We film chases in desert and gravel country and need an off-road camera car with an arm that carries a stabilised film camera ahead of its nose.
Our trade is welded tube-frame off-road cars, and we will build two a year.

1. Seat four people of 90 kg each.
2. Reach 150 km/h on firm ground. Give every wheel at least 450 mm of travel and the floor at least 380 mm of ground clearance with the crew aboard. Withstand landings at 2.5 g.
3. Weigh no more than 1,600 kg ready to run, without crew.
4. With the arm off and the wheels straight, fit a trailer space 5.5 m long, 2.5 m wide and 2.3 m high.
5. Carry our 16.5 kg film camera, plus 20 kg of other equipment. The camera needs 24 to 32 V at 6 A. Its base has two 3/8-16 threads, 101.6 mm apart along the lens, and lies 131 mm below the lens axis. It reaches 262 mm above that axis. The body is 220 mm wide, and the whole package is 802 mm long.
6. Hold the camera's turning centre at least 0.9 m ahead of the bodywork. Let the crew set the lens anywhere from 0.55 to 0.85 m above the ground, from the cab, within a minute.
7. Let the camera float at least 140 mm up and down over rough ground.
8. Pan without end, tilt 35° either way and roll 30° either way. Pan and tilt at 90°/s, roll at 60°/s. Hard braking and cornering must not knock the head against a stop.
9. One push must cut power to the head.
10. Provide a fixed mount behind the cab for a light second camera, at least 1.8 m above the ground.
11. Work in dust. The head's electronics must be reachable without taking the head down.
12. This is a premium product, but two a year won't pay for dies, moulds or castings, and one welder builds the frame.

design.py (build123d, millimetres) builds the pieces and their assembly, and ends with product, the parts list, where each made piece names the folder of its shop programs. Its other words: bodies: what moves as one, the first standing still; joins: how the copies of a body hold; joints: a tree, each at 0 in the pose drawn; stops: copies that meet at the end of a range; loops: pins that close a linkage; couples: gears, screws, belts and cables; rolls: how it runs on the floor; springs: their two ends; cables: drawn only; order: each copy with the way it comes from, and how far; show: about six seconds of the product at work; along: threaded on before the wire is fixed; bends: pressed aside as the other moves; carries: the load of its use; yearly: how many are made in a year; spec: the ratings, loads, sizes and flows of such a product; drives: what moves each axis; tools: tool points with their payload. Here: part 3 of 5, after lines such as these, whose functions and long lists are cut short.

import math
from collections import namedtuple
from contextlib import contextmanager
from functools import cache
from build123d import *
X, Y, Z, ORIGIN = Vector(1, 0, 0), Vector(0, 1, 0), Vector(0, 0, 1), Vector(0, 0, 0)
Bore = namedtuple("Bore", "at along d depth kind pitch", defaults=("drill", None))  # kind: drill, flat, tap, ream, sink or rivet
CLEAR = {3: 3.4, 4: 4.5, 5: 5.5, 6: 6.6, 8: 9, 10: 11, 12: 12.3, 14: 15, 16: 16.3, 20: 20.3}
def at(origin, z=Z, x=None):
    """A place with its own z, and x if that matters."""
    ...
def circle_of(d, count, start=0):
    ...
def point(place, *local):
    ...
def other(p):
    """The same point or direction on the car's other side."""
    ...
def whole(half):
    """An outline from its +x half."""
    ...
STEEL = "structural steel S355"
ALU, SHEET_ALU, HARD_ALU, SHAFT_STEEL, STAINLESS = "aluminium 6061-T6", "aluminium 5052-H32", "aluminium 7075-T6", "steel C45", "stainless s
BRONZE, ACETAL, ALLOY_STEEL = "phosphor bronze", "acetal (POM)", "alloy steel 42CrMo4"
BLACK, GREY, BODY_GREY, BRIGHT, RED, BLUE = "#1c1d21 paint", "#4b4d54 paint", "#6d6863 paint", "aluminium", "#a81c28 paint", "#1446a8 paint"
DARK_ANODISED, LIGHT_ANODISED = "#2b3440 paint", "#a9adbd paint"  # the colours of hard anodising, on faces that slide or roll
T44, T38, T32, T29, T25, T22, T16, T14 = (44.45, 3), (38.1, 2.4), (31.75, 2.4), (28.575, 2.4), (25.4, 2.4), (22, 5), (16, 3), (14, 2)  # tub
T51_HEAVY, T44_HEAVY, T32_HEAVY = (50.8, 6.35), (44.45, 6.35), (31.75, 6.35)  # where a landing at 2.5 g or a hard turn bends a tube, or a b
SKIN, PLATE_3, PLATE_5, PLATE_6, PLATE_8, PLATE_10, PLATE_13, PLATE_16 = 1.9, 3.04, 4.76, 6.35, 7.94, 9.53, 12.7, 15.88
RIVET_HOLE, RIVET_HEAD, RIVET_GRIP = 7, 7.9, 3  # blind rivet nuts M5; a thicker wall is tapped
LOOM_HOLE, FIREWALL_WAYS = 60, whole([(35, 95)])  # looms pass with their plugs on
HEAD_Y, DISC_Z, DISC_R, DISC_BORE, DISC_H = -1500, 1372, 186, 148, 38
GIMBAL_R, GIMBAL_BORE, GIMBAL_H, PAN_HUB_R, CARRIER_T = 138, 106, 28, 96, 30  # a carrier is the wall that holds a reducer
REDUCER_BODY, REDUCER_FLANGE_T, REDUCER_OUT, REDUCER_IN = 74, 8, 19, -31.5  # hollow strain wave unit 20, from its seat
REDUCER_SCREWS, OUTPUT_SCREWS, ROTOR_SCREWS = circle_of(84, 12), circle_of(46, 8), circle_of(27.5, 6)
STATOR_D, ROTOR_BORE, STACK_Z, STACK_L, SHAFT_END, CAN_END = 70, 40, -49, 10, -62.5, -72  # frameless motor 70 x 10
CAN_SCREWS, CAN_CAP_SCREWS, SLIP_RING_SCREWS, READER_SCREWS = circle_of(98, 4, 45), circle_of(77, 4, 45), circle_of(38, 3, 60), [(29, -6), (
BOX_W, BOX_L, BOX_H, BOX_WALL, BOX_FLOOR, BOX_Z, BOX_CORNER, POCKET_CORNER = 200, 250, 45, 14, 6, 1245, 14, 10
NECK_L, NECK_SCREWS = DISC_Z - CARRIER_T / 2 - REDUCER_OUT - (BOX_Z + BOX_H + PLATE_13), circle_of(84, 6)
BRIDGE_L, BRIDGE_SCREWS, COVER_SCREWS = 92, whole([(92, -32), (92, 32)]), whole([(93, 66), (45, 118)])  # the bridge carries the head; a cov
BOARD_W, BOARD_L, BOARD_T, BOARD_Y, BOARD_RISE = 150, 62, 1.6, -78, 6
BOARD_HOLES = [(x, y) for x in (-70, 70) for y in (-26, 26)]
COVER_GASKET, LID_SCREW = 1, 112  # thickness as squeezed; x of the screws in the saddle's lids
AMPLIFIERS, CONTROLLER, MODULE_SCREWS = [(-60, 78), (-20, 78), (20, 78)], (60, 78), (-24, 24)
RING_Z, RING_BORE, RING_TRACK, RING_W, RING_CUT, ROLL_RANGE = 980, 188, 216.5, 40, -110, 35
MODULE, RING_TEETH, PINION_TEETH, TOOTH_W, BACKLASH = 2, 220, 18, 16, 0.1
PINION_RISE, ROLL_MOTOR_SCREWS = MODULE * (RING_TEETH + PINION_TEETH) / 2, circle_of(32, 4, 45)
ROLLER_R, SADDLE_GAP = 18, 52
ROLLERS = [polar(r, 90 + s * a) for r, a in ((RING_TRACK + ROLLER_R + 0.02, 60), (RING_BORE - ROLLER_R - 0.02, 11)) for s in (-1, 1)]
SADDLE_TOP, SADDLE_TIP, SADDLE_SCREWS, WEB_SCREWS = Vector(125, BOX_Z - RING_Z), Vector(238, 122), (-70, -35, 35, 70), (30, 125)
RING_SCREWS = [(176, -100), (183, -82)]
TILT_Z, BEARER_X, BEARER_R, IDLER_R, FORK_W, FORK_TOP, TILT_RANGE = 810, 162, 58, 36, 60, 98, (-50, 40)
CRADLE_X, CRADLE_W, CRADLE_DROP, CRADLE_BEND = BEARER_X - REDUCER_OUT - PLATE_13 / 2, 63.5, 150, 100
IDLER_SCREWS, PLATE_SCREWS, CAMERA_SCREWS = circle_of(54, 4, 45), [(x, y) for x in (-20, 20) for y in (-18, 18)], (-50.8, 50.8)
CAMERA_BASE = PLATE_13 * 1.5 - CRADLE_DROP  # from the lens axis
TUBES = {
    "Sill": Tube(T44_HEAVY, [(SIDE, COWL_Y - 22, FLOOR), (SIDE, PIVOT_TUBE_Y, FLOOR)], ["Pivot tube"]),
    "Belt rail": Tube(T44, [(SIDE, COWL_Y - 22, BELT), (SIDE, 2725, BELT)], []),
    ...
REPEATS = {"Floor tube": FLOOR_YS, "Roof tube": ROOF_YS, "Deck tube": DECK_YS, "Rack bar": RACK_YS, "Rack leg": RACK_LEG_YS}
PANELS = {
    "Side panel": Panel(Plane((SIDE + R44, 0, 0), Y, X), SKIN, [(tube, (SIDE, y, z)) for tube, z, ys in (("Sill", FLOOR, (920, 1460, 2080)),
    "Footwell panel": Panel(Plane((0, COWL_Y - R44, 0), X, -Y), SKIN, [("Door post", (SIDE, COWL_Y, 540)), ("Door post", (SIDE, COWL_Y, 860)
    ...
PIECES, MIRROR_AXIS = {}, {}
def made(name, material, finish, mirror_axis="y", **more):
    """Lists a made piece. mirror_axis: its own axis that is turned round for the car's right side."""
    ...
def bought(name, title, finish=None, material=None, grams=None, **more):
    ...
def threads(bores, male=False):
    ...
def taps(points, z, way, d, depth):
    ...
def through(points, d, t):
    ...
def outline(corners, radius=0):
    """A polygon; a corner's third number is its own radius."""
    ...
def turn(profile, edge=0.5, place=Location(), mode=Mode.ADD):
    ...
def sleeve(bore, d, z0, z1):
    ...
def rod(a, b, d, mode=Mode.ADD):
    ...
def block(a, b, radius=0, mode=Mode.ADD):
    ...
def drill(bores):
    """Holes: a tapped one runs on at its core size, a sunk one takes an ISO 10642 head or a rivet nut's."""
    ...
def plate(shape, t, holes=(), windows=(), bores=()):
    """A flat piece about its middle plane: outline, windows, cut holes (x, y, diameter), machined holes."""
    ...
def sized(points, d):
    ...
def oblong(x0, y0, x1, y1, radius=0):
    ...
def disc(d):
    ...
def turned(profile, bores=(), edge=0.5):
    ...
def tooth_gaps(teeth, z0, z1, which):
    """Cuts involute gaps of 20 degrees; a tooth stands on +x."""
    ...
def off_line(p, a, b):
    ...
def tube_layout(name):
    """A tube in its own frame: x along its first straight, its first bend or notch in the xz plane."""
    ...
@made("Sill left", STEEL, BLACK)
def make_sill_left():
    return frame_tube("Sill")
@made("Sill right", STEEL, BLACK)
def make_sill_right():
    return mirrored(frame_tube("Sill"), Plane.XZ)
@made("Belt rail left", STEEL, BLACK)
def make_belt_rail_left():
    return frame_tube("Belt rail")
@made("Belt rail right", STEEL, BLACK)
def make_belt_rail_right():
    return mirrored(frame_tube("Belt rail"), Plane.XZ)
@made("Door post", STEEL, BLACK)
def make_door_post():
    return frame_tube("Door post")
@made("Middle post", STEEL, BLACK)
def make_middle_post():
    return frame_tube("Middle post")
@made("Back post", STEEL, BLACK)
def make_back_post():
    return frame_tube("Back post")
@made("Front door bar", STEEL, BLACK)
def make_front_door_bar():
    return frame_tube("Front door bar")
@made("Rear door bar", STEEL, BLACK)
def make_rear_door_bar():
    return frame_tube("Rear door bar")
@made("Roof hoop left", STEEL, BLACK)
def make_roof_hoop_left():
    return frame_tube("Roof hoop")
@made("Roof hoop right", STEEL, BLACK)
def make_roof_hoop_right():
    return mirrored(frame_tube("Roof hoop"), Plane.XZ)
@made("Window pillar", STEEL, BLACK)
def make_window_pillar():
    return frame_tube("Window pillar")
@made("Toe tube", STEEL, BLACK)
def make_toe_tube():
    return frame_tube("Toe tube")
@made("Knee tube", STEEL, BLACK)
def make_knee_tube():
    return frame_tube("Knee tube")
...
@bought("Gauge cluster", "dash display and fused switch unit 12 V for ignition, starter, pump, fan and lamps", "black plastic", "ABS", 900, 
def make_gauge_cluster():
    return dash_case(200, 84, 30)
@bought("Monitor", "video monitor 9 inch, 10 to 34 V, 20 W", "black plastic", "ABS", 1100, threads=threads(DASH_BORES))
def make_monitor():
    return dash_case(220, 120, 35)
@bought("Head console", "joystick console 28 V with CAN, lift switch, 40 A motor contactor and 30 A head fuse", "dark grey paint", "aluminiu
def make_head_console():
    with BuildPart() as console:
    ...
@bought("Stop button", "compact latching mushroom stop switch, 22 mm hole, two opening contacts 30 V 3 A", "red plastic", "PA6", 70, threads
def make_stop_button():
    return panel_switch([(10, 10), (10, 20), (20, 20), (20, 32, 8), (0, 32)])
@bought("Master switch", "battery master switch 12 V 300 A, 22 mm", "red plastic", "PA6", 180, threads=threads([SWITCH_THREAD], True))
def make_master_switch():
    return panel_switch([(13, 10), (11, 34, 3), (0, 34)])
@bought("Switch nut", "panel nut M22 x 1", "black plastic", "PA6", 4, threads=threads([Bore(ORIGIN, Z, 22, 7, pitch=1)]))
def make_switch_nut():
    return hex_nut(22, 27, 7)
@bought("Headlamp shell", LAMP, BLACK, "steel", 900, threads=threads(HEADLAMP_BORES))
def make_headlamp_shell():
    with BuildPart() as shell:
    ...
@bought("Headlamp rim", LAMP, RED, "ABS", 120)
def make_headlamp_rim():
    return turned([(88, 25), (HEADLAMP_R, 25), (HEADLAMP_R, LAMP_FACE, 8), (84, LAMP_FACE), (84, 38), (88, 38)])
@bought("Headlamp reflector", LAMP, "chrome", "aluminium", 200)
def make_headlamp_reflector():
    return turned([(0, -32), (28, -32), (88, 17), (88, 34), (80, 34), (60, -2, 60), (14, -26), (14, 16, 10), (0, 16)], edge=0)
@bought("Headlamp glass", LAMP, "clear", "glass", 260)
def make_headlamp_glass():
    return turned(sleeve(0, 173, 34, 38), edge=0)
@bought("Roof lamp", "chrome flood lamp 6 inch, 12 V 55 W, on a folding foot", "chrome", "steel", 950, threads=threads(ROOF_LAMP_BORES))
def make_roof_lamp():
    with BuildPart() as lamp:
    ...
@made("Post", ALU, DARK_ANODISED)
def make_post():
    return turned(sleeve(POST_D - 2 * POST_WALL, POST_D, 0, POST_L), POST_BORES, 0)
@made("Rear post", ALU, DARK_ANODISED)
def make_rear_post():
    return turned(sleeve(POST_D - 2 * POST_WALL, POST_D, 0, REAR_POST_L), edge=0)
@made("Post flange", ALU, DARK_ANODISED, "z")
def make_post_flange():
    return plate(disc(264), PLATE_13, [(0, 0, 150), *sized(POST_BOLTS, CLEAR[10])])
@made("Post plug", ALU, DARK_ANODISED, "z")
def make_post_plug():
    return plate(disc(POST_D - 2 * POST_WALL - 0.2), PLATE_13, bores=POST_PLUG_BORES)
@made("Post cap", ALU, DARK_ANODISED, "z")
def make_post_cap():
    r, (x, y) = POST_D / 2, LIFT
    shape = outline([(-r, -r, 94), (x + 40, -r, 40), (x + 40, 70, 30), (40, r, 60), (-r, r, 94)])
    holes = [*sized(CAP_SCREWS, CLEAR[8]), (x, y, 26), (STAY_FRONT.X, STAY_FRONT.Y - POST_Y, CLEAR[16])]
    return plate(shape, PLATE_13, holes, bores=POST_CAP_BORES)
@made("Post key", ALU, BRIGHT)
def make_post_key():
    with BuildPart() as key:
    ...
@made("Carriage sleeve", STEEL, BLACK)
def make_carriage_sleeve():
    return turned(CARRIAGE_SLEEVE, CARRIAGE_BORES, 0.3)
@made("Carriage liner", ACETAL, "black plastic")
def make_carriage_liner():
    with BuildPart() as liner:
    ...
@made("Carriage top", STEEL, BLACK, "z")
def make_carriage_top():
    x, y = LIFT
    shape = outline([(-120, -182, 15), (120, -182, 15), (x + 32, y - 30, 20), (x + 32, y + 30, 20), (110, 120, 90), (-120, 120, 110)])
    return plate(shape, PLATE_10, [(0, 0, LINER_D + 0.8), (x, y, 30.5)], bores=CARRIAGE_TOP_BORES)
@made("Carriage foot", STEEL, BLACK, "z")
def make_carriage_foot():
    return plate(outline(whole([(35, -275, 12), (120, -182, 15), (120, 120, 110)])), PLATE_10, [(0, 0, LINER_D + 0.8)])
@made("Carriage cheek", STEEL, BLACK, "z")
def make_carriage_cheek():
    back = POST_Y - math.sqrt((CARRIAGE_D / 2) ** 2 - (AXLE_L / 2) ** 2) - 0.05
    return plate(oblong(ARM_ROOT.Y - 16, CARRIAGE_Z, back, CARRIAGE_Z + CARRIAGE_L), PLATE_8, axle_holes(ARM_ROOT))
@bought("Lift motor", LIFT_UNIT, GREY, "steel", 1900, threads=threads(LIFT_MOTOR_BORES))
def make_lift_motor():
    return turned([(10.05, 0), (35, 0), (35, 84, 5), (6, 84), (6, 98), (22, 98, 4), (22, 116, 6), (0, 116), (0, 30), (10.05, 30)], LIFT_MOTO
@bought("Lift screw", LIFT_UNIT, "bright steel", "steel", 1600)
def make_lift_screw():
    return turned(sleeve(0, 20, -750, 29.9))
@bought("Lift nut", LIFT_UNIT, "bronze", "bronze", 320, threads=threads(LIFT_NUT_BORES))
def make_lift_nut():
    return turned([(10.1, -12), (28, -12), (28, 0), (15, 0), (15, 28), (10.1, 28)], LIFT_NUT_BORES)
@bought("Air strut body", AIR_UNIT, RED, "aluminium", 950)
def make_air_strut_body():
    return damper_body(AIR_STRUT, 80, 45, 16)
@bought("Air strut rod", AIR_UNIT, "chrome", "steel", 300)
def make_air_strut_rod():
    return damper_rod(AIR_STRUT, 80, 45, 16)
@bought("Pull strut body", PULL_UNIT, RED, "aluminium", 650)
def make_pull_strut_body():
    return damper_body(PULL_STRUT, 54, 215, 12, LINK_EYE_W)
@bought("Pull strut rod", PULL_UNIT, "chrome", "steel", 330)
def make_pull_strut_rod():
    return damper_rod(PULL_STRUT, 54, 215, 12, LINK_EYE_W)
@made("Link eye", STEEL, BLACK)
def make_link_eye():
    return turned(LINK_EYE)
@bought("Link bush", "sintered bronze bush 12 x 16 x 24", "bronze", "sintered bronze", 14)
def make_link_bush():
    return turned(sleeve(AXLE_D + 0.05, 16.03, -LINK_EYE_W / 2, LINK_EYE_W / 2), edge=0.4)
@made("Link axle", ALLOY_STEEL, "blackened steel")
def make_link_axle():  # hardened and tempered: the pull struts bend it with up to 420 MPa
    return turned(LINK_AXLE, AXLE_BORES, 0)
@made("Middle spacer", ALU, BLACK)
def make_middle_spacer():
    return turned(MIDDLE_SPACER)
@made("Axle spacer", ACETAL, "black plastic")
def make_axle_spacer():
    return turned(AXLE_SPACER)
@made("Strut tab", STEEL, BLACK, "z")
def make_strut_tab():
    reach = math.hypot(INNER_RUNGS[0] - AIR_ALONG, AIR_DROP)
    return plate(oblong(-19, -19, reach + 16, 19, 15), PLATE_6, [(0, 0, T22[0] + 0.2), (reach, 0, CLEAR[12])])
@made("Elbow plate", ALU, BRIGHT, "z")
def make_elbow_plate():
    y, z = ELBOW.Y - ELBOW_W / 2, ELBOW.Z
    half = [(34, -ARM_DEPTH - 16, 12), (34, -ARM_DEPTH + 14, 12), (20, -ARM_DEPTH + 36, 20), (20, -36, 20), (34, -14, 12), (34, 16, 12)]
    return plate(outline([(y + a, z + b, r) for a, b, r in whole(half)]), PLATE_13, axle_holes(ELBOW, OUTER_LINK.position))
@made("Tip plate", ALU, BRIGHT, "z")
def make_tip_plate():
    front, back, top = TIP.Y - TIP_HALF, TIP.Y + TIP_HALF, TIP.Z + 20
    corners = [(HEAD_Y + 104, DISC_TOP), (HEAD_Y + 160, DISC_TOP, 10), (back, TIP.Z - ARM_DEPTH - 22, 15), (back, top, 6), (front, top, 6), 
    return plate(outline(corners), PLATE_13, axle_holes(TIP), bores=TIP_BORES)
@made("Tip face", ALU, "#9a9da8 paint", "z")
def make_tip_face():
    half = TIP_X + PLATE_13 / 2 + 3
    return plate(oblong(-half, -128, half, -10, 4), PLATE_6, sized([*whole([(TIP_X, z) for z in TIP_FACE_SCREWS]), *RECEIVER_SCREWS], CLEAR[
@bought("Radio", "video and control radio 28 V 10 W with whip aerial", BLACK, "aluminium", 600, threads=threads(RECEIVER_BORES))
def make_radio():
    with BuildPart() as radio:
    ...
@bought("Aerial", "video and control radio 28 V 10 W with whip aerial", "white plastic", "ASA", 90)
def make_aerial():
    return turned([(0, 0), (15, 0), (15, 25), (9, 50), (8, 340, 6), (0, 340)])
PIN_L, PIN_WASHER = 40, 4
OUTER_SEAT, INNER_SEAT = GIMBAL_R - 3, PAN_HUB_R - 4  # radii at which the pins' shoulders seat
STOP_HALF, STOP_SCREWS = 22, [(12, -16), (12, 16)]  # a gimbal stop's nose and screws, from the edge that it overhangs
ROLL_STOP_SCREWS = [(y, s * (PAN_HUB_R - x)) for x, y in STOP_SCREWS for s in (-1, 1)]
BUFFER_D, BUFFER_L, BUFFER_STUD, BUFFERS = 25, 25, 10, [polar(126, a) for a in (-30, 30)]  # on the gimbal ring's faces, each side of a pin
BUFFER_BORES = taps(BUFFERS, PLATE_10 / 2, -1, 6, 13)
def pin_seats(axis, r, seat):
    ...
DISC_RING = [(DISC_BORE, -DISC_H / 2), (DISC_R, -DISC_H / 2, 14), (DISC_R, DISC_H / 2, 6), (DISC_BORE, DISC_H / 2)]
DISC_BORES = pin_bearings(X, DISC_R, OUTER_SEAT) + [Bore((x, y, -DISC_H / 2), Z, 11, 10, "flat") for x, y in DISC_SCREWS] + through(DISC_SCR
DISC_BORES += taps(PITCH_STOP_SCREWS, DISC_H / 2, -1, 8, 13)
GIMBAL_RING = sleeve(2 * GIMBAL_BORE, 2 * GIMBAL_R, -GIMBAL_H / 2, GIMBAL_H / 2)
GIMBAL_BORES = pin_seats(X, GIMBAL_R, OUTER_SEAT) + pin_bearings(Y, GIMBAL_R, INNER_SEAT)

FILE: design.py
CARRIER_BORES = taps(REDUCER_SCREWS, 0, -1, 3, 9) + taps(CAN_SCREWS, -CARRIER_T, 1, 5, 11)
DOME_SCREWS = circle_of(160, 4, 45)
PAN_HUB = sleeve(REDUCER_BODY, 2 * PAN_HUB_R, -CARRIER_T, 0)
PAN_HUB_BORES = CARRIER_BORES + taps(ROLL_STOP_SCREWS, 0, -1, 8, 13) + taps(DOME_SCREWS, -CARRIER_T, 1, 4, 10) + [b._replace(at=b.at - Z * CARRIER_T / 2) for b in pin_seats(Y, PAN_HUB_R, INNER_SEAT)]


@made("Disc ring", ALU, "#7d6a55 paint")
def make_disc_ring():
    return turned(DISC_RING, DISC_BORES)


@made("Gimbal ring", ALU, "#7a2e2c paint")
def make_gimbal_ring():
    return turned(GIMBAL_RING, GIMBAL_BORES)


@made("Pan hub", ALU, GREY)
def make_pan_hub():
    return turned(PAN_HUB, PAN_HUB_BORES)


@made("Gimbal stop", STEEL, BLACK, "z")
def make_gimbal_stop():
    half = [(-32, STOP_HALF, 3), (-6, STOP_HALF), (0, 27, 4), (30, 27, 6)]
    return plate(outline([*half, *((p[0], -p[1], *p[2:]) for p in reversed(half))]), PLATE_10, sized(STOP_SCREWS, CLEAR[8]))


def packer(t):
    return plate(oblong(0, -27, 30, 27, 6), t, sized(STOP_SCREWS, CLEAR[8]))


@made("Stop packer", STEEL, BLACK, "z")
def make_stop_packer():
    return packer(PLATE_5)


@made("Buffer packer", STEEL, BLACK, "z")
def make_buffer_packer():
    return packer(PLATE_10)


def buffer_plate(half, edge, way):
    """About the disc's centre, x along the pin; it shares the screws of the stop that overhangs edge."""
    holes = [(edge + way * x, y) for x, y in STOP_SCREWS]
    return plate(outline([*half, *((x, -y, r) for x, y, r in reversed(half))]), PLATE_10, sized(holes, CLEAR[8]), bores=BUFFER_BORES)


@made("Pitch buffer plate", STEEL, BLACK, "z")
def make_pitch_buffer_plate():
    return buffer_plate([(117, 32, 30), (91, 77, 12), (126, 77, 13), (178, 27, 6)], DISC_BORE, 1)


@made("Roll buffer plate", STEEL, BLACK, "z")
def make_roll_buffer_plate():
    return buffer_plate([(66, 45, 6), (100, 75, 13), (121, 75, 12), (121, 57, 10), (96, 32, 10)], PAN_HUB_R, -1)


@bought("Gimbal buffer", "rubber buffer 25 x 25, 70 Shore A, with stud M6 x 10", "black rubber", "rubber", 20, threads=threads([Bore(ORIGIN, Z, 6, BUFFER_STUD)], True))
def make_gimbal_buffer():  # at its free length; the gimbal ring presses it
    return turned([(0, -BUFFER_L), (BUFFER_D / 2, -BUFFER_L), (BUFFER_D / 2, 0), (3, 0), (3, BUFFER_STUD), (0, BUFFER_STUD)])


@bought("Gimbal pin", "shoulder screw 12 x 40, M10", "steel", "alloy steel", 60, threads=threads([Bore(ORIGIN, -Z, 10, 16)], True))
def make_gimbal_pin():
    with BuildPart() as pin:
        turn([(0, -16), (5, -16), (5, 0), (5.975, 0, 0), (5.975, PIN_L), (9, PIN_L), (9, PIN_L + 9), (0, PIN_L + 9)])
        socket(6, PIN_L + 9, 5)
    return pin.part


@bought("Damping washer", "friction washer 12 x 22 x 4.5, polyurethane rubber", "red rubber", "rubber", 2)
def make_damping_washer():  # squeezed half a millimetre by the pin's head
    return turned(sleeve(12.2, 22, 0, PIN_WASHER + 0.5), edge=0)


@made("Dome", "PA12", BLACK)
def make_dome():
    def crown(wall):
        return [(0, 0), (PAN_HUB_R - wall, 0), (PAN_HUB_R - wall, 84 - wall, 30 - wall), (40, 104 - wall, 60), (0, 104 - wall)]

    with BuildPart() as dome:
        turn(crown(0), 0)
        turn(crown(3), 0, mode=Mode.SUBTRACT)
        for x, y in DOME_SCREWS:
            rod((x, y, 0), (x, y, 104), 15)
        turn(crown(0), 0, mode=Mode.INTERSECT)
        for x, y in DOME_SCREWS:
            rod((x, y, 4), (x, y, 110), 9, Mode.SUBTRACT)
            rod((x, y, 0), (x, y, 5), CLEAR[4], Mode.SUBTRACT)
        rod((0, 0, 58), (0, 120, 58), 22, Mode.SUBTRACT)  # the loom's way in
    return dome.part


# ======== Pan and tilt drives, along z from the reducer's seat
REDUCER = "strain wave reducer, hollow unit 20, 100 to 1, 40 N m, bore 21"
MOTOR = "potted frameless brushless motor 24 V 12 A, stator 70, rotor bore 40, 0.75 N m, Hall sensors"
ENCODER = "magnetic encoder ring and reader 48, bore 40, 16384 steps"
SLIP_RING = "capsule slip ring, 36 ways, 30 V 32 A with video, with cable stem"
OUTPUT_BORES, INPUT_BORES = taps(OUTPUT_SCREWS, REDUCER_OUT, -1, 4, 6), taps(ROTOR_SCREWS, REDUCER_IN, 1, 3, 4.5)
READER_BORES = taps(READER_SCREWS, CAN_END, 1, 3, 7)
ROTOR_SHOULDER, CAP_BACK, STEM_D, STEM_HOLE = STACK_Z + STACK_L + 2, CAN_END - PLATE_5, 16, 20
ROTOR_SHAFT = [(10.5, SHAFT_END), (ROTOR_BORE / 2 - 0.02, SHAFT_END), (ROTOR_BORE / 2 - 0.02, ROTOR_SHOULDER), (22, ROTOR_SHOULDER), (22, REDUCER_IN + 4), (17.01, REDUCER_IN + 4), (17.01, REDUCER_IN), (10.5, REDUCER_IN)]
ROTOR_SHAFT_BORES = [Bore((x, y, SHAFT_END), Z, CLEAR[3], REDUCER_IN - SHAFT_END + 1) for x, y in ROTOR_SCREWS]
MOTOR_CAN = [(STATOR_D / 2 + 0.025, CAN_END), (42, CAN_END), (42, -CARRIER_T - 6), (55, -CARRIER_T - 6), (55, -CARRIER_T), (REDUCER_BODY / 2 - 0.02, -CARRIER_T), (REDUCER_BODY / 2 - 0.02, 3 - CARRIER_T),
             (33.5, 3 - CARRIER_T), (33.5, STACK_Z + STACK_L), (STATOR_D / 2 + 0.025, STACK_Z + STACK_L)]
MOTOR_CAN_BORES = taps(CAN_CAP_SCREWS, CAN_END, 1, 3, 8) + [Bore((x, y, -CARRIER_T), -Z, CLEAR[5], 7) for x, y in CAN_SCREWS]
MOTOR_CAP_BORES = taps(SLIP_RING_SCREWS, -PLATE_5 / 2, 1, 3, 6) + [Bore((x, y, -PLATE_5 / 2), Z, CLEAR[3], 6) for x, y in CAN_CAP_SCREWS + READER_SCREWS]
LEAD_HOLE, GROMMET_HOLE = (-28, 12), 10


@bought("Reducer housing", REDUCER, "grey steel", "alloy steel", 938)
def make_reducer_housing():
    r = REDUCER_BODY / 2 - 0.01
    profile = [(13.45, -25.5), (r, -25.5), (r, 0), (47.5, 0), (47.5, REDUCER_FLANGE_T), (r, REDUCER_FLANGE_T), (r, REDUCER_OUT - 1), (31.45, REDUCER_OUT - 1), (31.45, 2), (13.45, 2)]
    return turned(profile, [Bore((x, y, REDUCER_FLANGE_T), -Z, 3.5, 9, "flat") for x, y in REDUCER_SCREWS])


@bought("Reducer output", REDUCER, "bright steel", "bearing steel", 276, threads=threads(OUTPUT_BORES))
def make_reducer_output():  # it turns on the unit's crossed roller bearing
    return turned(sleeve(26.9, 62, 2.3, REDUCER_OUT), OUTPUT_BORES)


@bought("Reducer input", REDUCER, "bright steel", "alloy steel", 120, threads=threads(INPUT_BORES))
def make_reducer_input():
    return turned([(10.5, REDUCER_IN), (17, REDUCER_IN), (17, -25.9), (13, -25.9), (13, REDUCER_OUT + 1), (10.5, REDUCER_OUT + 1)], [b._replace(kind="flat") for b in INPUT_BORES])


@bought("Stator", MOTOR, "copper", "laminated steel and copper", 190)
def make_stator():
    low, high = STACK_Z, STACK_Z + STACK_L
    return turned([(25.5, low), (26.8, low), (26.8, low - 5), (32.4, low - 5), (32.4, low), (STATOR_D / 2, low), (STATOR_D / 2, high), (32.4, high), (32.4, high + 5), (26.8, high + 5), (26.8, high), (25.5, high)], edge=0.3)


@bought("Rotor", MOTOR, "nickel", "steel ring with neodymium magnets", 72)
def make_rotor():
    return turned(sleeve(ROTOR_BORE, 49.8, STACK_Z - 2, ROTOR_SHOULDER))


@bought("Encoder ring", ENCODER, "steel", "steel", 20)
def make_encoder_ring():
    return turned(sleeve(ROTOR_BORE, 48, SHAFT_END + 1, SHAFT_END + 6))


@bought("Encoder reader", ENCODER, "green plastic", "PA6", 8, threads=threads(READER_BORES))
def make_encoder_reader():
    with BuildPart() as reader:
        block((24.5, -9, CAN_END), (33, 9, SHAFT_END + 6))
        drill(READER_BORES)
    return reader.part


@bought("Slip ring body", SLIP_RING, "black plastic", "PA6", 45)
def make_slip_ring_body():
    profile = [(0, CAP_BACK - 26), (14, CAP_BACK - 26), (14, CAP_BACK - 3.5), (23, CAP_BACK - 3.5), (23, CAP_BACK), (STEM_D / 2 + 0.05, CAP_BACK), (STEM_D / 2 + 0.05, CAP_BACK - 20), (0, CAP_BACK - 20)]
    return turned(profile, [Bore((x, y, CAP_BACK), -Z, CLEAR[3], 4, "flat") for x, y in SLIP_RING_SCREWS])


@bought("Slip ring rotor", SLIP_RING, "steel", "steel", 60)
def make_slip_ring_rotor():
    return turned(sleeve(13, STEM_D - 0.05, CAP_BACK - 19.9, REDUCER_OUT + PLATE_13))


@made("Rotor shaft", HARD_ALU, BRIGHT)
def make_rotor_shaft():
    return turned(ROTOR_SHAFT, ROTOR_SHAFT_BORES)


@made("Motor can", ALU, BLACK)
def make_motor_can():
    return turned(MOTOR_CAN, MOTOR_CAN_BORES)


@made("Motor cap", ALU, BLACK, "z")
def make_motor_cap():
    return plate(disc(86), PLATE_5, [(0, 0, 18), (*LEAD_HOLE, GROMMET_HOLE)], bores=MOTOR_CAP_BORES)


# ======== Head
NECK_SEAT = 15  # under the heads of the screws into the reducer
PAN_NECK = [(STEM_HOLE / 2, 2), (15, 2), (15, 0), (33, 0), (33, 6), (52, 14), (52, NECK_L), (30, NECK_L), (30, NECK_SEAT), (STEM_HOLE / 2, NECK_SEAT)]
PAN_NECK_BORES = taps(NECK_SCREWS, NECK_L, -1, 6, 14) + [Bore((x, y, 0), Z, CLEAR[4], NECK_SEAT + 1) for x, y in OUTPUT_SCREWS]
BRIDGE_BORES = [Bore((x, y, PLATE_13 / 2), -Z, 6, PLATE_13 + 1, "sink") for x, y in BRIDGE_SCREWS] + through(NECK_SCREWS, CLEAR[6], PLATE_13)
SADDLE_Y = (SADDLE_GAP + PLATE_13) / 2
BOX_FLOOR_TAPS = [(x, BOARD_Y + y) for x, y in BOARD_HOLES] + [(x, y + k) for x, y in (*AMPLIFIERS, CONTROLLER) for k in MODULE_SCREWS]
BOX_CABLE_WAYS = [(-BOX_W / 2, y, 24) for y in (-14, 0, 14)]
BOX_BORES = taps(BOX_FLOOR_TAPS, BOX_FLOOR, -1, 3, 7) + taps(BRIDGE_SCREWS, BOX_H, -1, 6, 14) + taps([(x, s * y) for x, y in COVER_SCREWS for s in (-1, 1)], BOX_H, -1, 5, 10)
BOX_BORES += [Bore((x, s * SADDLE_Y, BOX_FLOOR), -Z, CLEAR[6], 7) for x in SADDLE_SCREWS for s in (-1, 1)]
BOX_SIDE_BORES = [Bore(p, X, GROMMET_HOLE, BOX_WALL + 1) for p in BOX_CABLE_WAYS]
WEB_RUN = (SADDLE_TIP - SADDLE_TOP).normalized()
WEB_OUT = Z.cross(WEB_RUN)
SADDLE_BORES = [Bore((x, SADDLE_TOP.Y, 0), -Y, 6, 13, "tap") for x in SADDLE_SCREWS] + [Bore((x, SADDLE_TOP.Y, 0), -Y, 5, 10, "tap") for x in (-LID_SCREW, LID_SCREW)] + [Bore(side(SADDLE_TOP + WEB_RUN * k), side(-WEB_OUT), 5, 11, "tap") for k in WEB_SCREWS for side in (Vector, other)]
SADDLE_FACE_BORES = through(ROLLERS, CLEAR[6], PLATE_13) + through([(x, PINION_RISE + y) for x, y in ROLL_MOTOR_SCREWS], CLEAR[4], PLATE_13)
RING_TIP = MODULE * (RING_TEETH + 2) / 2
ROLL_RING = [(RING_BORE, -RING_W / 2), (RING_TRACK, -RING_W / 2), (RING_TRACK, -TOOTH_W / 2), (RING_TIP, -TOOTH_W / 2, 0), (RING_TIP, TOOTH_W / 2, 0), (RING_TRACK, TOOTH_W / 2), (RING_TRACK, RING_W / 2), (RING_BORE, RING_W / 2)]
RING_BORES = [b for s in (-1, 1) for b in taps(whole(RING_SCREWS), s * RING_W / 2, -s, 6, 12)]
ROLL_PINION = [(5, -22), (12, -22), (12, -9), (MODULE * (PINION_TEETH + 2) / 2, -9, 0), (MODULE * (PINION_TEETH + 2) / 2, 9, 0), (5, 9)]
PINION_BORES = [Bore((0, 12, -16), -Y, 5, 9.5, "tap")]
ROLLER_HALF, ROLLER_SEAT = RING_W / 2 + 4, RING_W / 2 - 1
ROLLER_BORE, IDLER_BORE = 21 - 0.06, 42 - 0.012  # press seats of the 6801 and 6004 bearings
ROLLER_SIDE = [(9, ROLLER_SEAT), (ROLLER_BORE / 2, ROLLER_SEAT), (ROLLER_BORE / 2, ROLLER_HALF), (ROLLER_R + 4, ROLLER_HALF), (ROLLER_R + 4, RING_W / 2 + 0.1, 0), (ROLLER_R, RING_W / 2 + 0.1), (ROLLER_R, TOOTH_W / 2 + 1, 0), (12, TOOTH_W / 2 + 1)]
ROLLER = [*ROLLER_SIDE, *((p[0], -p[1], *p[2:]) for p in reversed(ROLLER_SIDE))]
ROLLER_AXLE = [(0, -SADDLE_GAP / 2), (5.99, -SADDLE_GAP / 2), (5.99, -ROLLER_SEAT), (7.2, -ROLLER_SEAT), (7.2, ROLLER_SEAT), (5.99, ROLLER_SEAT), (5.99, SADDLE_GAP / 2), (0, SADDLE_GAP / 2)]
ROLLER_SPACER = sleeve(12.1, 14.5, ROLLER_HALF - ROLLER_SEAT, SADDLE_GAP / 2 - ROLLER_SEAT)
ROLLER_AXLE_BORES = [Bore(Z * s * SADDLE_GAP / 2, Z * -s, 6, 14, "tap") for s in (-1, 1)]
TILT_STUB = [(5, -13), (10.005, -13), (10.005, 0), (13, 0), (13, 7), (31, 7), (31, REDUCER_OUT), (5, REDUCER_OUT)]
TILT_STUB_BORES = taps(OUTPUT_SCREWS[::2], REDUCER_OUT, -1, 4, 14)
IDLER_BORES = taps(IDLER_SCREWS, -CARRIER_T, 1, 4, 10)
CRADLE_FACE = CRADLE_X + PLATE_13 / 2
CRADLE_PATH = [(CRADLE_X, 0, 34), (CRADLE_X, 0, -CRADLE_DROP), (-CRADLE_X, 0, -CRADLE_DROP), (-CRADLE_X, 0, 34)]
CRADLE_BORES = [Bore(-X * CRADLE_FACE, X, 28, 1.5), Bore(-X * CRADLE_FACE, X, STEM_HOLE, 14), *(Bore((-CRADLE_FACE, y, z), X, CLEAR[4], 14) for y, z in OUTPUT_SCREWS),
                *(Bore((CRADLE_FACE, y, z), -X, CLEAR[4], 14) for y, z in OUTPUT_SCREWS[::2]), *(Bore((x, y, -CRADLE_DROP - PLATE_13 / 2), Z, 6, 14, "sink") for x, y in PLATE_SCREWS)]
CAMERA_PLATE_BORES = taps(PLATE_SCREWS, -PLATE_13 / 2, 1, 6, 15)


@made("Pan neck", ALU, GREY)
def make_pan_neck():
    return turned(PAN_NECK, PAN_NECK_BORES)


def box_outline(inset=0, radius=BOX_CORNER):
    return oblong(inset - BOX_W / 2, inset - BOX_L / 2, BOX_W / 2 - inset, BOX_L / 2 - inset, radius)


@made("Pan bridge", ALU, GREY, "z")
def make_pan_bridge():
    return plate(oblong(-BOX_W / 2 - 1, -BRIDGE_L / 2, BOX_W / 2 + 1, BRIDGE_L / 2, 2), PLATE_13, [(0, 0, 50)], bores=BRIDGE_BORES)


@made("Pan cover", ALU, GREY, "z")
def make_pan_cover():  # one opens on the board and its fuses, the other on the amplifiers
    return plate(outline(whole([(BOX_W / 2 + 1, BRIDGE_L / 2 + 0.3, 2), (BOX_W / 2 + 1, BOX_L / 2 + 1, BOX_CORNER)])), PLATE_5, sized(COVER_SCREWS, CLEAR[5]))


@bought("Cover gasket", "flat gasket 1 mm, NBR, cut to shape", "black rubber", "rubber NBR", 7)
def make_cover_gasket():  # glued under a cover; its edge meets the bridge and closes the slit
    x, y = BOX_W / 2, BOX_L / 2
    window = outline(whole([(x - BOX_WALL, BRIDGE_L / 2 + 8), (x - BOX_WALL, y - BOX_WALL)]), POCKET_CORNER)
    return plate(outline(whole([(x + 1, BRIDGE_L / 2), (x + 1, y + 1, BOX_CORNER)])), COVER_GASKET, sized(COVER_SCREWS, CLEAR[5]), [window])


@made("Pan housing", ALU, GREY)
def make_pan_housing():
    with BuildPart() as housing:
        extrude(box_outline(), amount=BOX_H)
        extrude(Plane.XY.offset(BOX_FLOOR) * box_outline(BOX_WALL, POCKET_CORNER), amount=BOX_H, mode=Mode.SUBTRACT)
        drill(BOX_BORES + BOX_SIDE_BORES)
    return housing.part


@made("Saddle plate", ALU, GREY, "z")
def make_saddle_plate():
    half = [(52, 150, 14), (66, 209, 10), (135, 172, 150), (182, 118, 40), (200, 92, 14), (SADDLE_TIP.X, SADDLE_TIP.Y, 8), (SADDLE_TOP.X, SADDLE_TOP.Y)]
    return plate(outline(whole(half)), PLATE_13, [(0, PINION_RISE, 20.2)], bores=SADDLE_BORES + SADDLE_FACE_BORES)


@made("Saddle web", ALU, "#9a9da8 paint", "z")
def make_saddle_web():
    half = SADDLE_Y + PLATE_13 / 2 + 2
    return plate(oblong(8, -half, 168, half, 6), PLATE_5, [(k, s * SADDLE_Y, CLEAR[5]) for k in WEB_SCREWS for s in (-1, 1)])


@made("Saddle lid", SHEET_ALU, "#9a9da8 paint", "z")
def make_saddle_lid():  # covers the roll teeth between the pan housing and a web
    half = SADDLE_Y + PLATE_13 / 2 + 2
    return plate(oblong(BOX_W / 2 + 0.5, -half, SADDLE_TOP.X + 9, half, 2), PLATE_3, [(LID_SCREW, s * SADDLE_Y, CLEAR[5]) for s in (-1, 1)])


@made("Roll ring", ALU, LIGHT_ANODISED)
def make_roll_ring():
    with BuildPart() as ring:
        turn(ROLL_RING)
        split(bisect_by=Plane(Y * RING_CUT, z_dir=Y), keep=Keep.TOP)
        tooth_gaps(RING_TEETH, -TOOTH_W, TOOTH_W, range(-19, RING_TEETH // 2 + 19))
        drill(RING_BORES)
    return ring.part


@made("Roll pinion", STAINLESS, "steel")
def make_roll_pinion():
    with BuildPart() as pinion:
        turn(ROLL_PINION)
        tooth_gaps(PINION_TEETH, -10, 10, range(PINION_TEETH))
        drill(PINION_BORES)
    return pinion.part


@made("Roller", ACETAL, "grey plastic")
def make_roller():
    return turned(ROLLER)


@made("Roller axle", STAINLESS, "steel")
def make_roller_axle():
    return turned(ROLLER_AXLE, ROLLER_AXLE_BORES, 0.3)


@bought("Roller spacer", "inner ring spacer 12 x 14.5 x 2", "steel", "steel", 1)
def make_roller_spacer():
    return turned(ROLLER_SPACER, edge=0)


ROLL_MOTOR = "brushless planetary gear motor 42 mm, 24 V, 160 rpm, 6 N m, encoder"
ROLL_MOTOR_BORES = taps(ROLL_MOTOR_SCREWS, 0, 1, 4, 8)


@bought("Roll motor", ROLL_MOTOR, BLACK, "steel", 700, threads=threads(ROLL_MOTOR_BORES))
def make_roll_motor():
    return turned([(5.05, -2.5), (10, -2.5), (10, 0), (21, 0), (21, 70), (17, 70), (17, 84), (0, 84), (0, 20), (5.05, 20)], ROLL_MOTOR_BORES)


@bought("Roll motor shaft", ROLL_MOTOR, "steel", "steel", 50)
def make_roll_motor_shaft():
    with BuildPart() as shaft:
        turn(sleeve(0, 9.98, -61, 19.9))
        block((-5, 4, -62), (5, 6, -46), mode=Mode.SUBTRACT)  # flat for the set screw
    return shaft.part


def bearer_outline(r):
    return outline(whole([(r, -r, r - 1), (r, 35, 20), (FORK_W / 2, 62, 10), (FORK_W / 2, FORK_TOP, 3), (RING_W / 2 + 0.05, FORK_TOP, 1), (RING_W / 2 + 0.05, 52, 7)]))


def fork_bores():
    return [Bore((s * FORK_W / 2, RING_Z + z - TILT_Z, BEARER_X - x), X * -s, CLEAR[6], 11) for x, z in RING_SCREWS for s in (-1, 1)]


@made("Drive bearer", ALU, GREY)
def make_drive_bearer():
    with BuildPart() as bearer:
        extrude(bearer_outline(BEARER_R), amount=-CARRIER_T)
        Hole(REDUCER_BODY / 2)
        drill(CARRIER_BORES + fork_bores())
    return bearer.part


@made("Idler bearer", ALU, GREY)
def make_idler_bearer():
    with BuildPart() as bearer:
        extrude(bearer_outline(IDLER_R), amount=-CARRIER_T)
        CounterBoreHole(18, IDLER_BORE / 2, 12)
        drill(IDLER_BORES + fork_bores())
    return bearer.part


@made("Idler cap", ALU, "#c9c49a paint", "z")
def make_idler_cap():
    return plate(disc(68), PLATE_5, sized(IDLER_SCREWS, CLEAR[4]))


@made("Tilt stub", HARD_ALU, GREY)
def make_tilt_stub():
    return turned(TILT_STUB, TILT_STUB_BORES)


@made("Cradle", ALU, "#3d3a38 paint")
def make_cradle():
    with BuildPart() as cradle:
        with BuildLine() as centre:
            FilletPolyline(*CRADLE_PATH, radius=CRADLE_BEND)
        with BuildSketch(Plane(CRADLE_PATH[0])):
            Rectangle(PLATE_13, CRADLE_W)
        sweep(path=centre.wire())
        drill(CRADLE_BORES)
    return cradle.part


@made("Camera plate", ALU, GREY, "z")
def make_camera_plate():
    slots = [oblong(-18, y, 18, y + 90, 17) for y in (-195, 110, 225)]
    return plate(oblong(-35, -217, 35, 340, 8), PLATE_13, [(0, y, 10) for y in CAMERA_SCREWS], slots, CAMERA_PLATE_BORES)


@made("Pan board", "FR4", "green")
def make_pan_board():
    with BuildPart() as board:
        with BuildSketch():
            Rectangle(BOARD_W, BOARD_L)
            with Locations(*BOARD_HOLES):
                Circle(1.6, mode=Mode.SUBTRACT)
        extrude(amount=BOARD_T)
    return board.part


def module():
    with BuildPart() as case:
        block((-19, -29, 0), (19, 29, 3))
        block((-19, -19, 3), (19, 19, 17))
        drill([Bore((0, y, 3), -Z, CLEAR[3], 4, "flat") for y in MODULE_SCREWS])
    return case.part


@bought("Amplifier", "plug-in servo amplifier 12 to 55 V, 10 A, 20 A peak, CAN", "black plastic", "aluminium", 55)
def make_amplifier():
    return module()


@bought("Control module", "stabiliser control module 5 V 2 W, CAN", "blue plastic", "aluminium", 50)
def make_control_module():
    return module()


# ======== Camera package, about the crossing of lens and tilt axes
CAMERA = "35 mm film camera 24 to 32 V 6 A with lens, rods, lens motors and three-axis gyro block"
ROD_X, ROD_Z, ROD_D, KNOB_L = 52, -104, 19, 14  # studio rods, 19 mm and 104 apart
ROD_CLAMP, MAGAZINE_LOCK = Bore((ROD_X, -280, -124), Z, 6, 11, "tap"), Bore((0, 92, 105), -Z, 6, 11, "tap")
CAMERA_THREAD = (9.525, 1.5875)  # 3/8-16 UNC
CAMERA_BORES = [Bore((0, y, CAMERA_BASE), Z, CAMERA_THREAD[0], 14, "tap", CAMERA_THREAD[1]) for y in CAMERA_SCREWS] + [MAGAZINE_LOCK]


@bought("Camera body", CAMERA, "black paint", "aluminium", 10500, threads=threads(CAMERA_BORES))
def make_camera_body():
    with BuildPart() as camera:
        block((-34, -110, CAMERA_BASE), (34, 110, -118))
        block((-68, -125, -120), (68, 115, -88), 4)  # bridge plate
        block((-70, -105, -90), (70, 130, 105), 14)
        block((-50, -70, 100), (50, 60, 165), 12)  # viewfinder block
        block((-55, 15, 160), (55, 105, 262), 26)  # video tap
        block((-105, -45, 60), (-60, 45, 200), 8)  # gyro block
        rod((45, -35, 135), (100, -35, 135), 52)
        rod((92, -55, 135), (92, 125, 165), 46)  # eyepiece
        rod((0, -60, 160), (0, -60, 215), 18)
        rod((0, -95, 210), (0, 30, 210), 22)  # handle
        turn([(0, 100), (44, 100), (44, 135), (56, 138), (56, 150), (51, 152), (51, 185), (58, 187), (58, 202), (53, 204), (55, 262), (0, 262)], 0, at(ORIGIN, -Y))
        for x in (-ROD_X, ROD_X):
            rod((x, -300, ROD_Z), (x, -120, ROD_Z), ROD_D)
        for y in (-145, -195):  # lens motors
            block((56, y - 14, -110), (100, y + 14, 0), 6)
            rod((80, y - 18, 5), (80, y + 18, 5), 46)
        for y, z in ((-50, 20), (40, -30), (60, 55)):
            rod((65, y, z), (88, y, z), 44)
        drill(CAMERA_BORES)
    return camera.part

@bought("Matte box", "studio matte box 6.6 inch for 19 mm rods", "#262a36 paint", "aluminium", 1500, threads=threads([ROD_CLAMP]))
def make_matte_box():
    def frame(y, w, h):
        return (Plane.XZ.offset(y) * oblong(-w / 2, -h / 2, w / 2, h / 2, 8)).face()

    with BuildPart() as shade:
        extrude(frame(262, 190, 180), amount=32)
        loft([frame(294, 190, 180), frame(362, 286, 238)])
        loft([frame(296, 160, 130), frame(362, 278, 230)], mode=Mode.SUBTRACT)
        extrude(frame(268, 150, 120), amount=30, mode=Mode.SUBTRACT)
        block((-72, -292, ROD_CLAMP.at[2]), (72, -268, -85))
        for x in (-ROD_X, ROD_X):
            rod((x, -293, ROD_Z), (x, -267, ROD_Z), ROD_D + 0.04, Mode.SUBTRACT)
        drill([ROD_CLAMP])
    return shade.part


@bought("Magazine", "film magazine 35 mm, 120 m", "#4a5870 paint", "aluminium", 4500)
def make_magazine():
    with BuildPart() as magazine:
        extrude(Plane.YZ * outline([(130, -20), (440, -45, 105), (440, 170, 100), (250, 232, 70), (130, 95)]), amount=40, both=True)
        rod((-45, 330, 70), (45, 330, 70), 150)
        block((-30, 75, 105), (30, 160, 111))  # locking tongue
        drill([Bore(Vector(MAGAZINE_LOCK.at) + Z * 6, -Z, CLEAR[6], 7, "flat")])
    return magazine.part


@bought("Thumb screw", "thumb screw M6 x 14, knob 28", "red plastic", "steel", 15, threads=threads([Bore(ORIGIN, -Z, 6, KNOB_L)], True))
def make_thumb_screw():
    return turned([(0, -KNOB_L), (3, -KNOB_L), (3, 0), (14, 0), (14, 22, 6), (0, 22)])


# ======== Standard parts
def socket(flats, top, deep):
    extrude(Plane.XY.offset(top) * outline(circle_of(flats / math.cos(math.pi / 6), 6)), amount=-deep, mode=Mode.SUBTRACT)


def hex_nut(d, flats, high, collar=0):
    with BuildPart() as nut:
        with BuildSketch():
            RegularPolygon(flats / 2, 6, major_radius=False)
        extrude(amount=high)
        if collar:
            rod(Z * high, Z * collar, 0.9 * flats)
        Hole(d / 2)
    return nut.part


FLATS, KEYS = {6: 10, 8: 13, 10: 16, 12: 18, 14: 21, 16: 24, 20: 30}, {3: 2.5, 4: 3, 5: 4, 6: 5, 8: 6, 10: 8}


def hexagon_bolt(d, length):
    with BuildPart() as bolt:
        with BuildSketch():
            RegularPolygon(FLATS[d] / 2, 6, major_radius=False)
        extrude(amount={8: 5.3, 10: 6.4, 12: 7.5, 14: 8.8, 16: 10, 20: 12.5}[d])
        rod(ORIGIN, Z * -length, d)
    return bolt.part


def headed(d, length, head, key, deep):
    with BuildPart() as screw:
        turn([(0, -length), (d / 2, -length), *head, (0, head[-1][1])], 0)
        socket(key, head[-1][1], deep)
    return screw.part


def cap_screw(d, length):
    r = {3: 2.75, 4: 3.5, 5: 4.25, 6: 5, 8: 6.5, 10: 8}[d]
    return headed(d, length, [(d / 2, 0), (r, 0), (r, d)], KEYS[d], 0.55 * d)


def button_screw(d, length):
    r = {4: 3.8, 5: 4.75, 6: 5.25, 8: 7}[d]
    return headed(d, length, [(d / 2, 0), (r, 0), (r, 0.1 * d), (0.5 * r, 0.55 * d)], max(2.5, KEYS[d] - 1), 0.35 * d)


def sunk_screw(d, length):
    return headed(d, length, [(d / 2, -0.62 * d), (1.12 * d, 0)], KEYS[d] - 1, 0.4 * d)


def set_screw(d, length):
    return headed(d, length, [(d / 2, 0)], d / 2, 0.5 * d)


def lock_nut(d):
    return hex_nut(d, FLATS[d], *{10: (8.4, 11.4), 12: (10.8, 14.4), 16: (14.8, 19.6), 20: (18, 24)}[d])


@bought("Cross pin", "heavy spring pin 6 x 32, 6.5 across before it is driven in", "blackened steel", "spring steel", 4.5)
def make_cross_pin():  # as it sits in its hole, with its slit closed
    return turned(sleeve(3.6, 6, 0, 32), edge=0.4)


@bought("Camera screw", "socket cap screw 3/8-16 x 1 inch", "steel", "steel", 20, threads=threads([Bore(ORIGIN, -Z, CAMERA_THREAD[0], 25.4, pitch=CAMERA_THREAD[1])], True))
def make_camera_screw():
    return headed(CAMERA_THREAD[0], 25.4, [(CAMERA_THREAD[0] / 2, 0), (7.1, 0), (7.1, 9.5)], 8, 5)


@bought("Grommet", "push-in cable grommet for a 10 hole", "black rubber", "rubber EPDM", 1)
def make_grommet():
    return turned([(4, -4.5), (5.15, -4.5), (5.15, 0), (6.25, 0), (6.25, 2), (4, 2)], edge=0.3)


@bought("Loom grommet", "push-in cable grommet for a 60 hole", "black rubber", "rubber EPDM", 6)
def make_loom_grommet():
    r = LOOM_HOLE / 2
    return turned([(r - 3, -3), (r + 0.3, -3), (r + 0.3, 0), (r + 3, 0), (r + 3, 2), (r - 3, 2)], edge=0)


@bought("Stem bush", "rubber sleeve 16 x 20 x 8", "black rubber", "rubber EPDM", 1)
def make_stem_bush():  # it turns a slip ring's stem and lets it be drawn out
    return turned(sleeve(STEM_D - 0.35, STEM_HOLE + 0.3, REDUCER_OUT + PLATE_13 - 8, REDUCER_OUT + PLATE_13), edge=0)


@bought("Rivet nut", "countersunk steel rivet nut M5 for walls to 3, as set", "zinc steel", "zinc steel", 1.6, threads=threads([Bore(Z * -4.3, -Z, 5, 5.5)]))
def make_rivet_nut():  # as long as it is when set; the collar that folds out behind the wall is left off
    r, head = RIVET_HOLE / 2, RIVET_HEAD / 2
    return turned([(2.5, -9.8), (r, -9.8), (r, r - head), (head, 0), (2.8, 0), (2.8, -4.3), (2.5, -4.3)], edge=0)


def tube_plug(d, wall):
    r = d / 2 - wall + 0.4
    return turned([(0, 0), (r - 4, 0), (r - 4, -12), (r, -12), (r, 0), (d / 2, 0), (d / 2, 2), (d / 2 - 2, 4), (0, 4)], edge=0)


@bought("Tube plug", "ribbed plug for 44.45 x 3 tube", "black rubber", "TPE", 12)
def make_tube_plug():
    return tube_plug(*T44)


@bought("Pivot tube plug", "ribbed plug for 44.45 x 6.35 tube", "black rubber", "TPE", 11)
def make_pivot_tube_plug():
    return tube_plug(*T44_HEAVY)


@bought("Tower plug", "ribbed plug for 50.8 x 6.35 tube", "black rubber", "TPE", 14)
def make_tower_plug():
    return tube_plug(*T51_HEAVY)


@bought("Rack plug", "ribbed plug for 38.1 x 2.4 tube", "black rubber", "TPE", 9)
def make_rack_plug():
    return tube_plug(*T38)


@bought("Bumper plug", "ribbed plug for 31.75 x 2.4 tube", "black rubber", "TPE", 7)
def make_bumper_plug():
    return tube_plug(*T32)


@bought("Board spacer", "nylon spacer 3.2 x 6 x 6", "white plastic", "PA6", 1)
def make_board_spacer():
    return turned(sleeve(3.2, 6, 0, BOARD_RISE), edge=0)


@bought("Roller bearing inner", "BEARING 6801")
def make_roller_bearing_inner():
    return turned(sleeve(12, 14.9, 0, 5), edge=0.3)


@bought("Roller bearing outer", "BEARING 6801")
def make_roller_bearing_outer():
    return turned(sleeve(15, 21, 0, 5), edge=0.3)


@bought("Tilt bearing inner", "BEARING 6004")
def make_tilt_bearing_inner():
    return turned(sleeve(20, 27, 0, 12), edge=0.3)


@bought("Tilt bearing outer", "BEARING 6004")
def make_tilt_bearing_outer():
    return turned(sleeve(27.1, 42, 0, 12), edge=0.3)


@bought("Bolt M8x16", "ISO4017 M8x16")
def make_bolt_m8x16():
    return hexagon_bolt(8, 16)


@bought("Bolt M10x25", "ISO4017 M10x25")
def make_bolt_m10x25():
    return hexagon_bolt(10, 25)


@bought("Bolt M10x45", "ISO4017 M10x45")
def make_bolt_m10x45():
    return hexagon_bolt(10, 45)


@bought("Bolt M12x30", "ISO4017 M12x30")
def make_bolt_m12x30():
    return hexagon_bolt(12, 30)


@bought("Bolt M12x35", "ISO4017 M12x35")
def make_bolt_m12x35():
    return hexagon_bolt(12, 35)


@bought("Bolt M12x65", "ISO4017 M12x65")
def make_bolt_m12x65():
    return hexagon_bolt(12, 65)


@bought("Bolt M14x55", "ISO4017 M14x55")
def make_bolt_m14x55():
    return hexagon_bolt(14, 55)


@bought("Bolt M16x75", "ISO4017 M16x75")
def make_bolt_m16x75():
    return hexagon_bolt(16, 75)


@bought("Bolt M16x100", "ISO4017 M16x100")
def make_bolt_m16x100():
    return hexagon_bolt(16, 100)


@bought("Bolt M20x120", "ISO4017 M20x120")
def make_bolt_m20x120():
    return hexagon_bolt(20, 120)


@bought("Button screw M4x12", "ISO7380 M4x12")
def make_button_screw_m4x12():
    return button_screw(4, 12)


@bought("Button screw M5x10", "ISO7380 M5x10")
def make_button_screw_m5x10():
    return button_screw(5, 10)


@bought("Button screw M5x12", "ISO7380 M5x12")
def make_button_screw_m5x12():
    return button_screw(5, 12)


@bought("Button screw M5x16", "ISO7380 M5x16")
def make_button_screw_m5x16():
    return button_screw(5, 16)


@bought("Button screw M8x16", "ISO7380 M8x16")
def make_button_screw_m8x16():
    return button_screw(8, 16)


@bought("Button screw M8x25", "ISO7380 M8x25")
def make_button_screw_m8x25():
    return button_screw(8, 25)


@bought("Button screw M8x40", "ISO7380 M8x40")
def make_button_screw_m8x40():
    return button_screw(8, 40)


@bought("Cap screw M3x8", "ISO4762 M3x8")
def make_cap_screw_m3x8():
    return cap_screw(3, 8)


@bought("Cap screw M3x10", "ISO4762 M3x10")
def make_cap_screw_m3x10():
    return cap_screw(3, 10)


@bought("Cap screw M3x12", "ISO4762 M3x12")
def make_cap_screw_m3x12():
    return cap_screw(3, 12)


@bought("Cap screw M3x16", "ISO4762 M3x16")
def make_cap_screw_m3x16():
    return cap_screw(3, 16)


@bought("Cap screw M3x35", "ISO4762 M3x35")
def make_cap_screw_m3x35():
    return cap_screw(3, 35)


@bought("Cap screw M4x12", "ISO4762 M4x12")
def make_cap_screw_m4x12():
    return cap_screw(4, 12)


@bought("Cap screw M4x18", "ISO4762 M4x18")
def make_cap_screw_m4x18():
    return cap_screw(4, 18)


@bought("Cap screw M4x20", "ISO4762 M4x20")
def make_cap_screw_m4x20():
    return cap_screw(4, 20)


@bought("Cap screw M4x22", "ISO4762 M4x22")
def make_cap_screw_m4x22():
    return cap_screw(4, 22)


@bought("Cap screw M5x16", "ISO4762 M5x16")
def make_cap_screw_m5x16():
    return cap_screw(5, 16)


@bought("Cap screw M5x20", "ISO4762 M5x20")
def make_cap_screw_m5x20():
    return cap_screw(5, 20)


@bought("Cap screw M6x16", "ISO4762 M6x16")
def make_cap_screw_m6x16():
    return cap_screw(6, 16)


@bought("Cap screw M6x20", "ISO4762 M6x20")
def make_cap_screw_m6x20():
    return cap_screw(6, 20)


@bought("Cap screw M6x25", "ISO4762 M6x25")
def make_cap_screw_m6x25():
    return cap_screw(6, 25)


@bought("Cap screw M6x45", "ISO4762 M6x45")
def make_cap_screw_m6x45():
    return cap_screw(6, 45)


@bought("Cap screw M8x25", "ISO4762 M8x25")
def make_cap_screw_m8x25():
    return cap_screw(8, 25)


@bought("Cap screw M8x45", "ISO4762 M8x45")
def make_cap_screw_m8x45():
    return cap_screw(8, 45)


@bought("Cap screw M10x22", "ISO4762 M10x22")
def make_cap_screw_m10x22():
    return cap_screw(10, 22)


@bought("Cap screw M10x35", "ISO4762 M10x35")
def make_cap_screw_m10x35():
    return cap_screw(10, 35)


@bought("Cap screw M10x40", "ISO4762 M10x40")
def make_cap_screw_m10x40():
    return cap_screw(10, 40)


@bought("Set screw M5x8", "ISO4026 M5x8")
def make_set_screw_m5x8():
    return set_screw(5, 8)


@bought("Sunk screw M5x12", "ISO10642 M5x12")
def make_sunk_screw_m5x12():
    return sunk_screw(5, 12)


@bought("Sunk screw M6x25", "ISO10642 M6x25")
def make_sunk_screw_m6x25():
    return sunk_screw(6, 25)


@bought("Nut M10", "ISO7040 M10")
def make_nut_m10():
    return lock_nut(10)


@bought("Nut M12", "ISO7040 M12")
def make_nut_m12():
    return lock_nut(12)


@bought("Nut M16", "ISO7040 M16")
def make_nut_m16():
    return lock_nut(16)


@bought("Nut M20", "ISO7040 M20")
def make_nut_m20():
    return lock_nut(20)


# ======== Putting it together: each call lists copies, their bodies and their step in the order
PLACES, BODIES, ORDER, JOINS, JOINTS, LOOPS, COUPLES, STOPS, SPRINGS, DRIVES, ROLLING, RUNS = {}, {"frame": []}, [], [], [], [], [], [], [], [], [], {}
NOW = {"right": False, "body": "frame", "steps": ORDER}
HANDS = ("left", "right")


@contextmanager
def using(**state):
    before = dict(NOW)
    NOW.update(state)
    yield
    NOW.update(before)


def on_side(hand):
    """What is placed inside is given for the left side, and mirrored for the right."""
    return using(right=hand == "right")


def here(p):
    return other(p) if NOW["right"] else Vector(p)


def here_axis(v):
    return -other(v) if NOW["right"] else Vector(v)


def step(names, way):
    """way: from the piece's place outward, one move or a list of them."""
    entry = {"put": list(names)}
    if any("put" in s for s in NOW["steps"]):
        entry.update({"path": [here(v) for v in way]} if isinstance(way, list) else {"from": here(way).normalized(), "travel": round(way.length)})
    NOW["steps"].append(entry)


@contextmanager
def group(name, way=None, body=None):
    steps = []
    with using(steps=steps, body=body or NOW["body"]):
        yield
    NOW["steps"].append({"group": name, "steps": steps})
    step(["@" + name], way)

def copy_of(name, place, body=None):
    if name not in PIECES:
        name += " " + HANDS[NOW["right"]]
    if NOW["right"]:
        plane, axis = Plane(place), MIRROR_AXIS[name]
        place = at(other(plane.origin), other(plane.z_dir) * (-1 if axis == "z" else 1), other(plane.x_dir) * (-1 if axis == "x" else 1))
    PLACES.setdefault(name, []).append(place)
    copy = f"{name}-{len(PLACES[name])}"
    BODIES.setdefault(body or NOW["body"], []).append(copy)
    return copy


def join(kind, copy, *others):
    JOINS.extend([copy, name, kind] for name in others)


def put(name, place, way=None, body=None, **joins):
    copy = copy_of(name, place, body)
    step([copy], way)
    for kind, others in joins.items():
        join(kind, copy, *([others] if isinstance(others, str) else others))
    return copy


def put_all(parts, way):
    """Several copies in one step: (name, place) or (name, place, body)."""
    names = [copy_of(*part) for part in parts]
    step(names, way)
    return names


def screws(name, heads, out, grip=None, nut_way=None, way=None):
    """Screws whose heads bear at heads and look along out; with a grip, a lock nut goes on each.
    Those that go into tapped holes get medium thread locker."""
    size, length = name.split()[-1].split("x")
    for head in heads:
        clear = out * (int(length) + 2)
        put(name, at(head, out), [clear, way] if way else clear)
        if grip:
            clear = out * grip - clear
            put(f"Nut {size}", at(Vector(head) - out * grip, -out), [clear, nut_way] if nut_way else clear)


def screws_on(place, name, spots, z, way=1, **nuts):
    return screws(name, [point(place, x, y, z) for x, y in spots], Plane(place).z_dir * way, **nuts)


def tube(name, way=None, move=Location(), **joins):
    """A tube and its repeats; it is welded to the tubes that it is notched to once all are placed."""
    ys, names = REPEATS.get(name, (0,)), []
    for y in ys:
        shift = move * Pos(0, y - ys[0], 0)
        names.append(put(name, shift * Location(tube_layout(name).plane), way, **joins))
        RUNS[names[-1]] = (name, [here(point(shift, *p)) for p in TUBES[name].path])
    return names if name in REPEATS else names[0]


def weld_tubes():
    for copy, (name, path) in RUNS.items():
        for host, (kind, run) in RUNS.items():
            if kind in TUBES[name].hosts and any(off_line(end, *line) < 1 for end in (path[0], path[-1]) for line in zip(run, run[1:])):
                join("weld", copy, host)


def fit_panel(name, way=None):
    plane, t, spots, paired = PANELS[name]
    nuts, hosts = [], []
    for kind, p in [(kind, side(p)) for kind, p in spots for side in (Vector, other)[:2 - paired]]:
        d, wall = TUBES[kind].size
        if wall <= RIVET_GRIP:
            nuts.append(("Rivet nut", at(p + plane.z_dir * d / 2, plane.z_dir)))
            hosts.append(next(copy for copy, (host, run) in RUNS.items() if host == kind and any(off_line(here(p), *line) < 1 for line in zip(run, run[1:]))))
    for nut, host in zip(put_all(nuts, plane.z_dir * 12) if nuts else (), hosts):
        join("crimp", nut, host)
    copy = put(name, Location(plane.offset(t / 2)), way or plane.z_dir * 60)
    screws_on(Location(plane), "Button screw M5x16" if t > SKIN else "Button screw M5x12", screw_spots(name), t)
    return copy


def joint(name, kind, on, where, axis, span=None, **more):
    """A joint that moves the body of the same name."""
    axis = here(axis) if kind == "slide" else here_axis(axis)
    JOINTS.append({"name": name, "type": kind, "on": on, "moves": name, "at": here(where), "axis": axis.normalized(), **({"range": span} if span else {}), **more})


def loop(a, b, where, axis, **more):
    LOOPS.append({"between": [a, b], "at": here(where), "axis": here(axis).normalized(), **more})


def either_side(gap, t):
    return -(gap + t) / 2, (gap + t) / 2


def about(origin, axis, angle):
    return Pos(origin) * Location((0, 0, 0), tuple(axis), angle) * Pos(-origin)
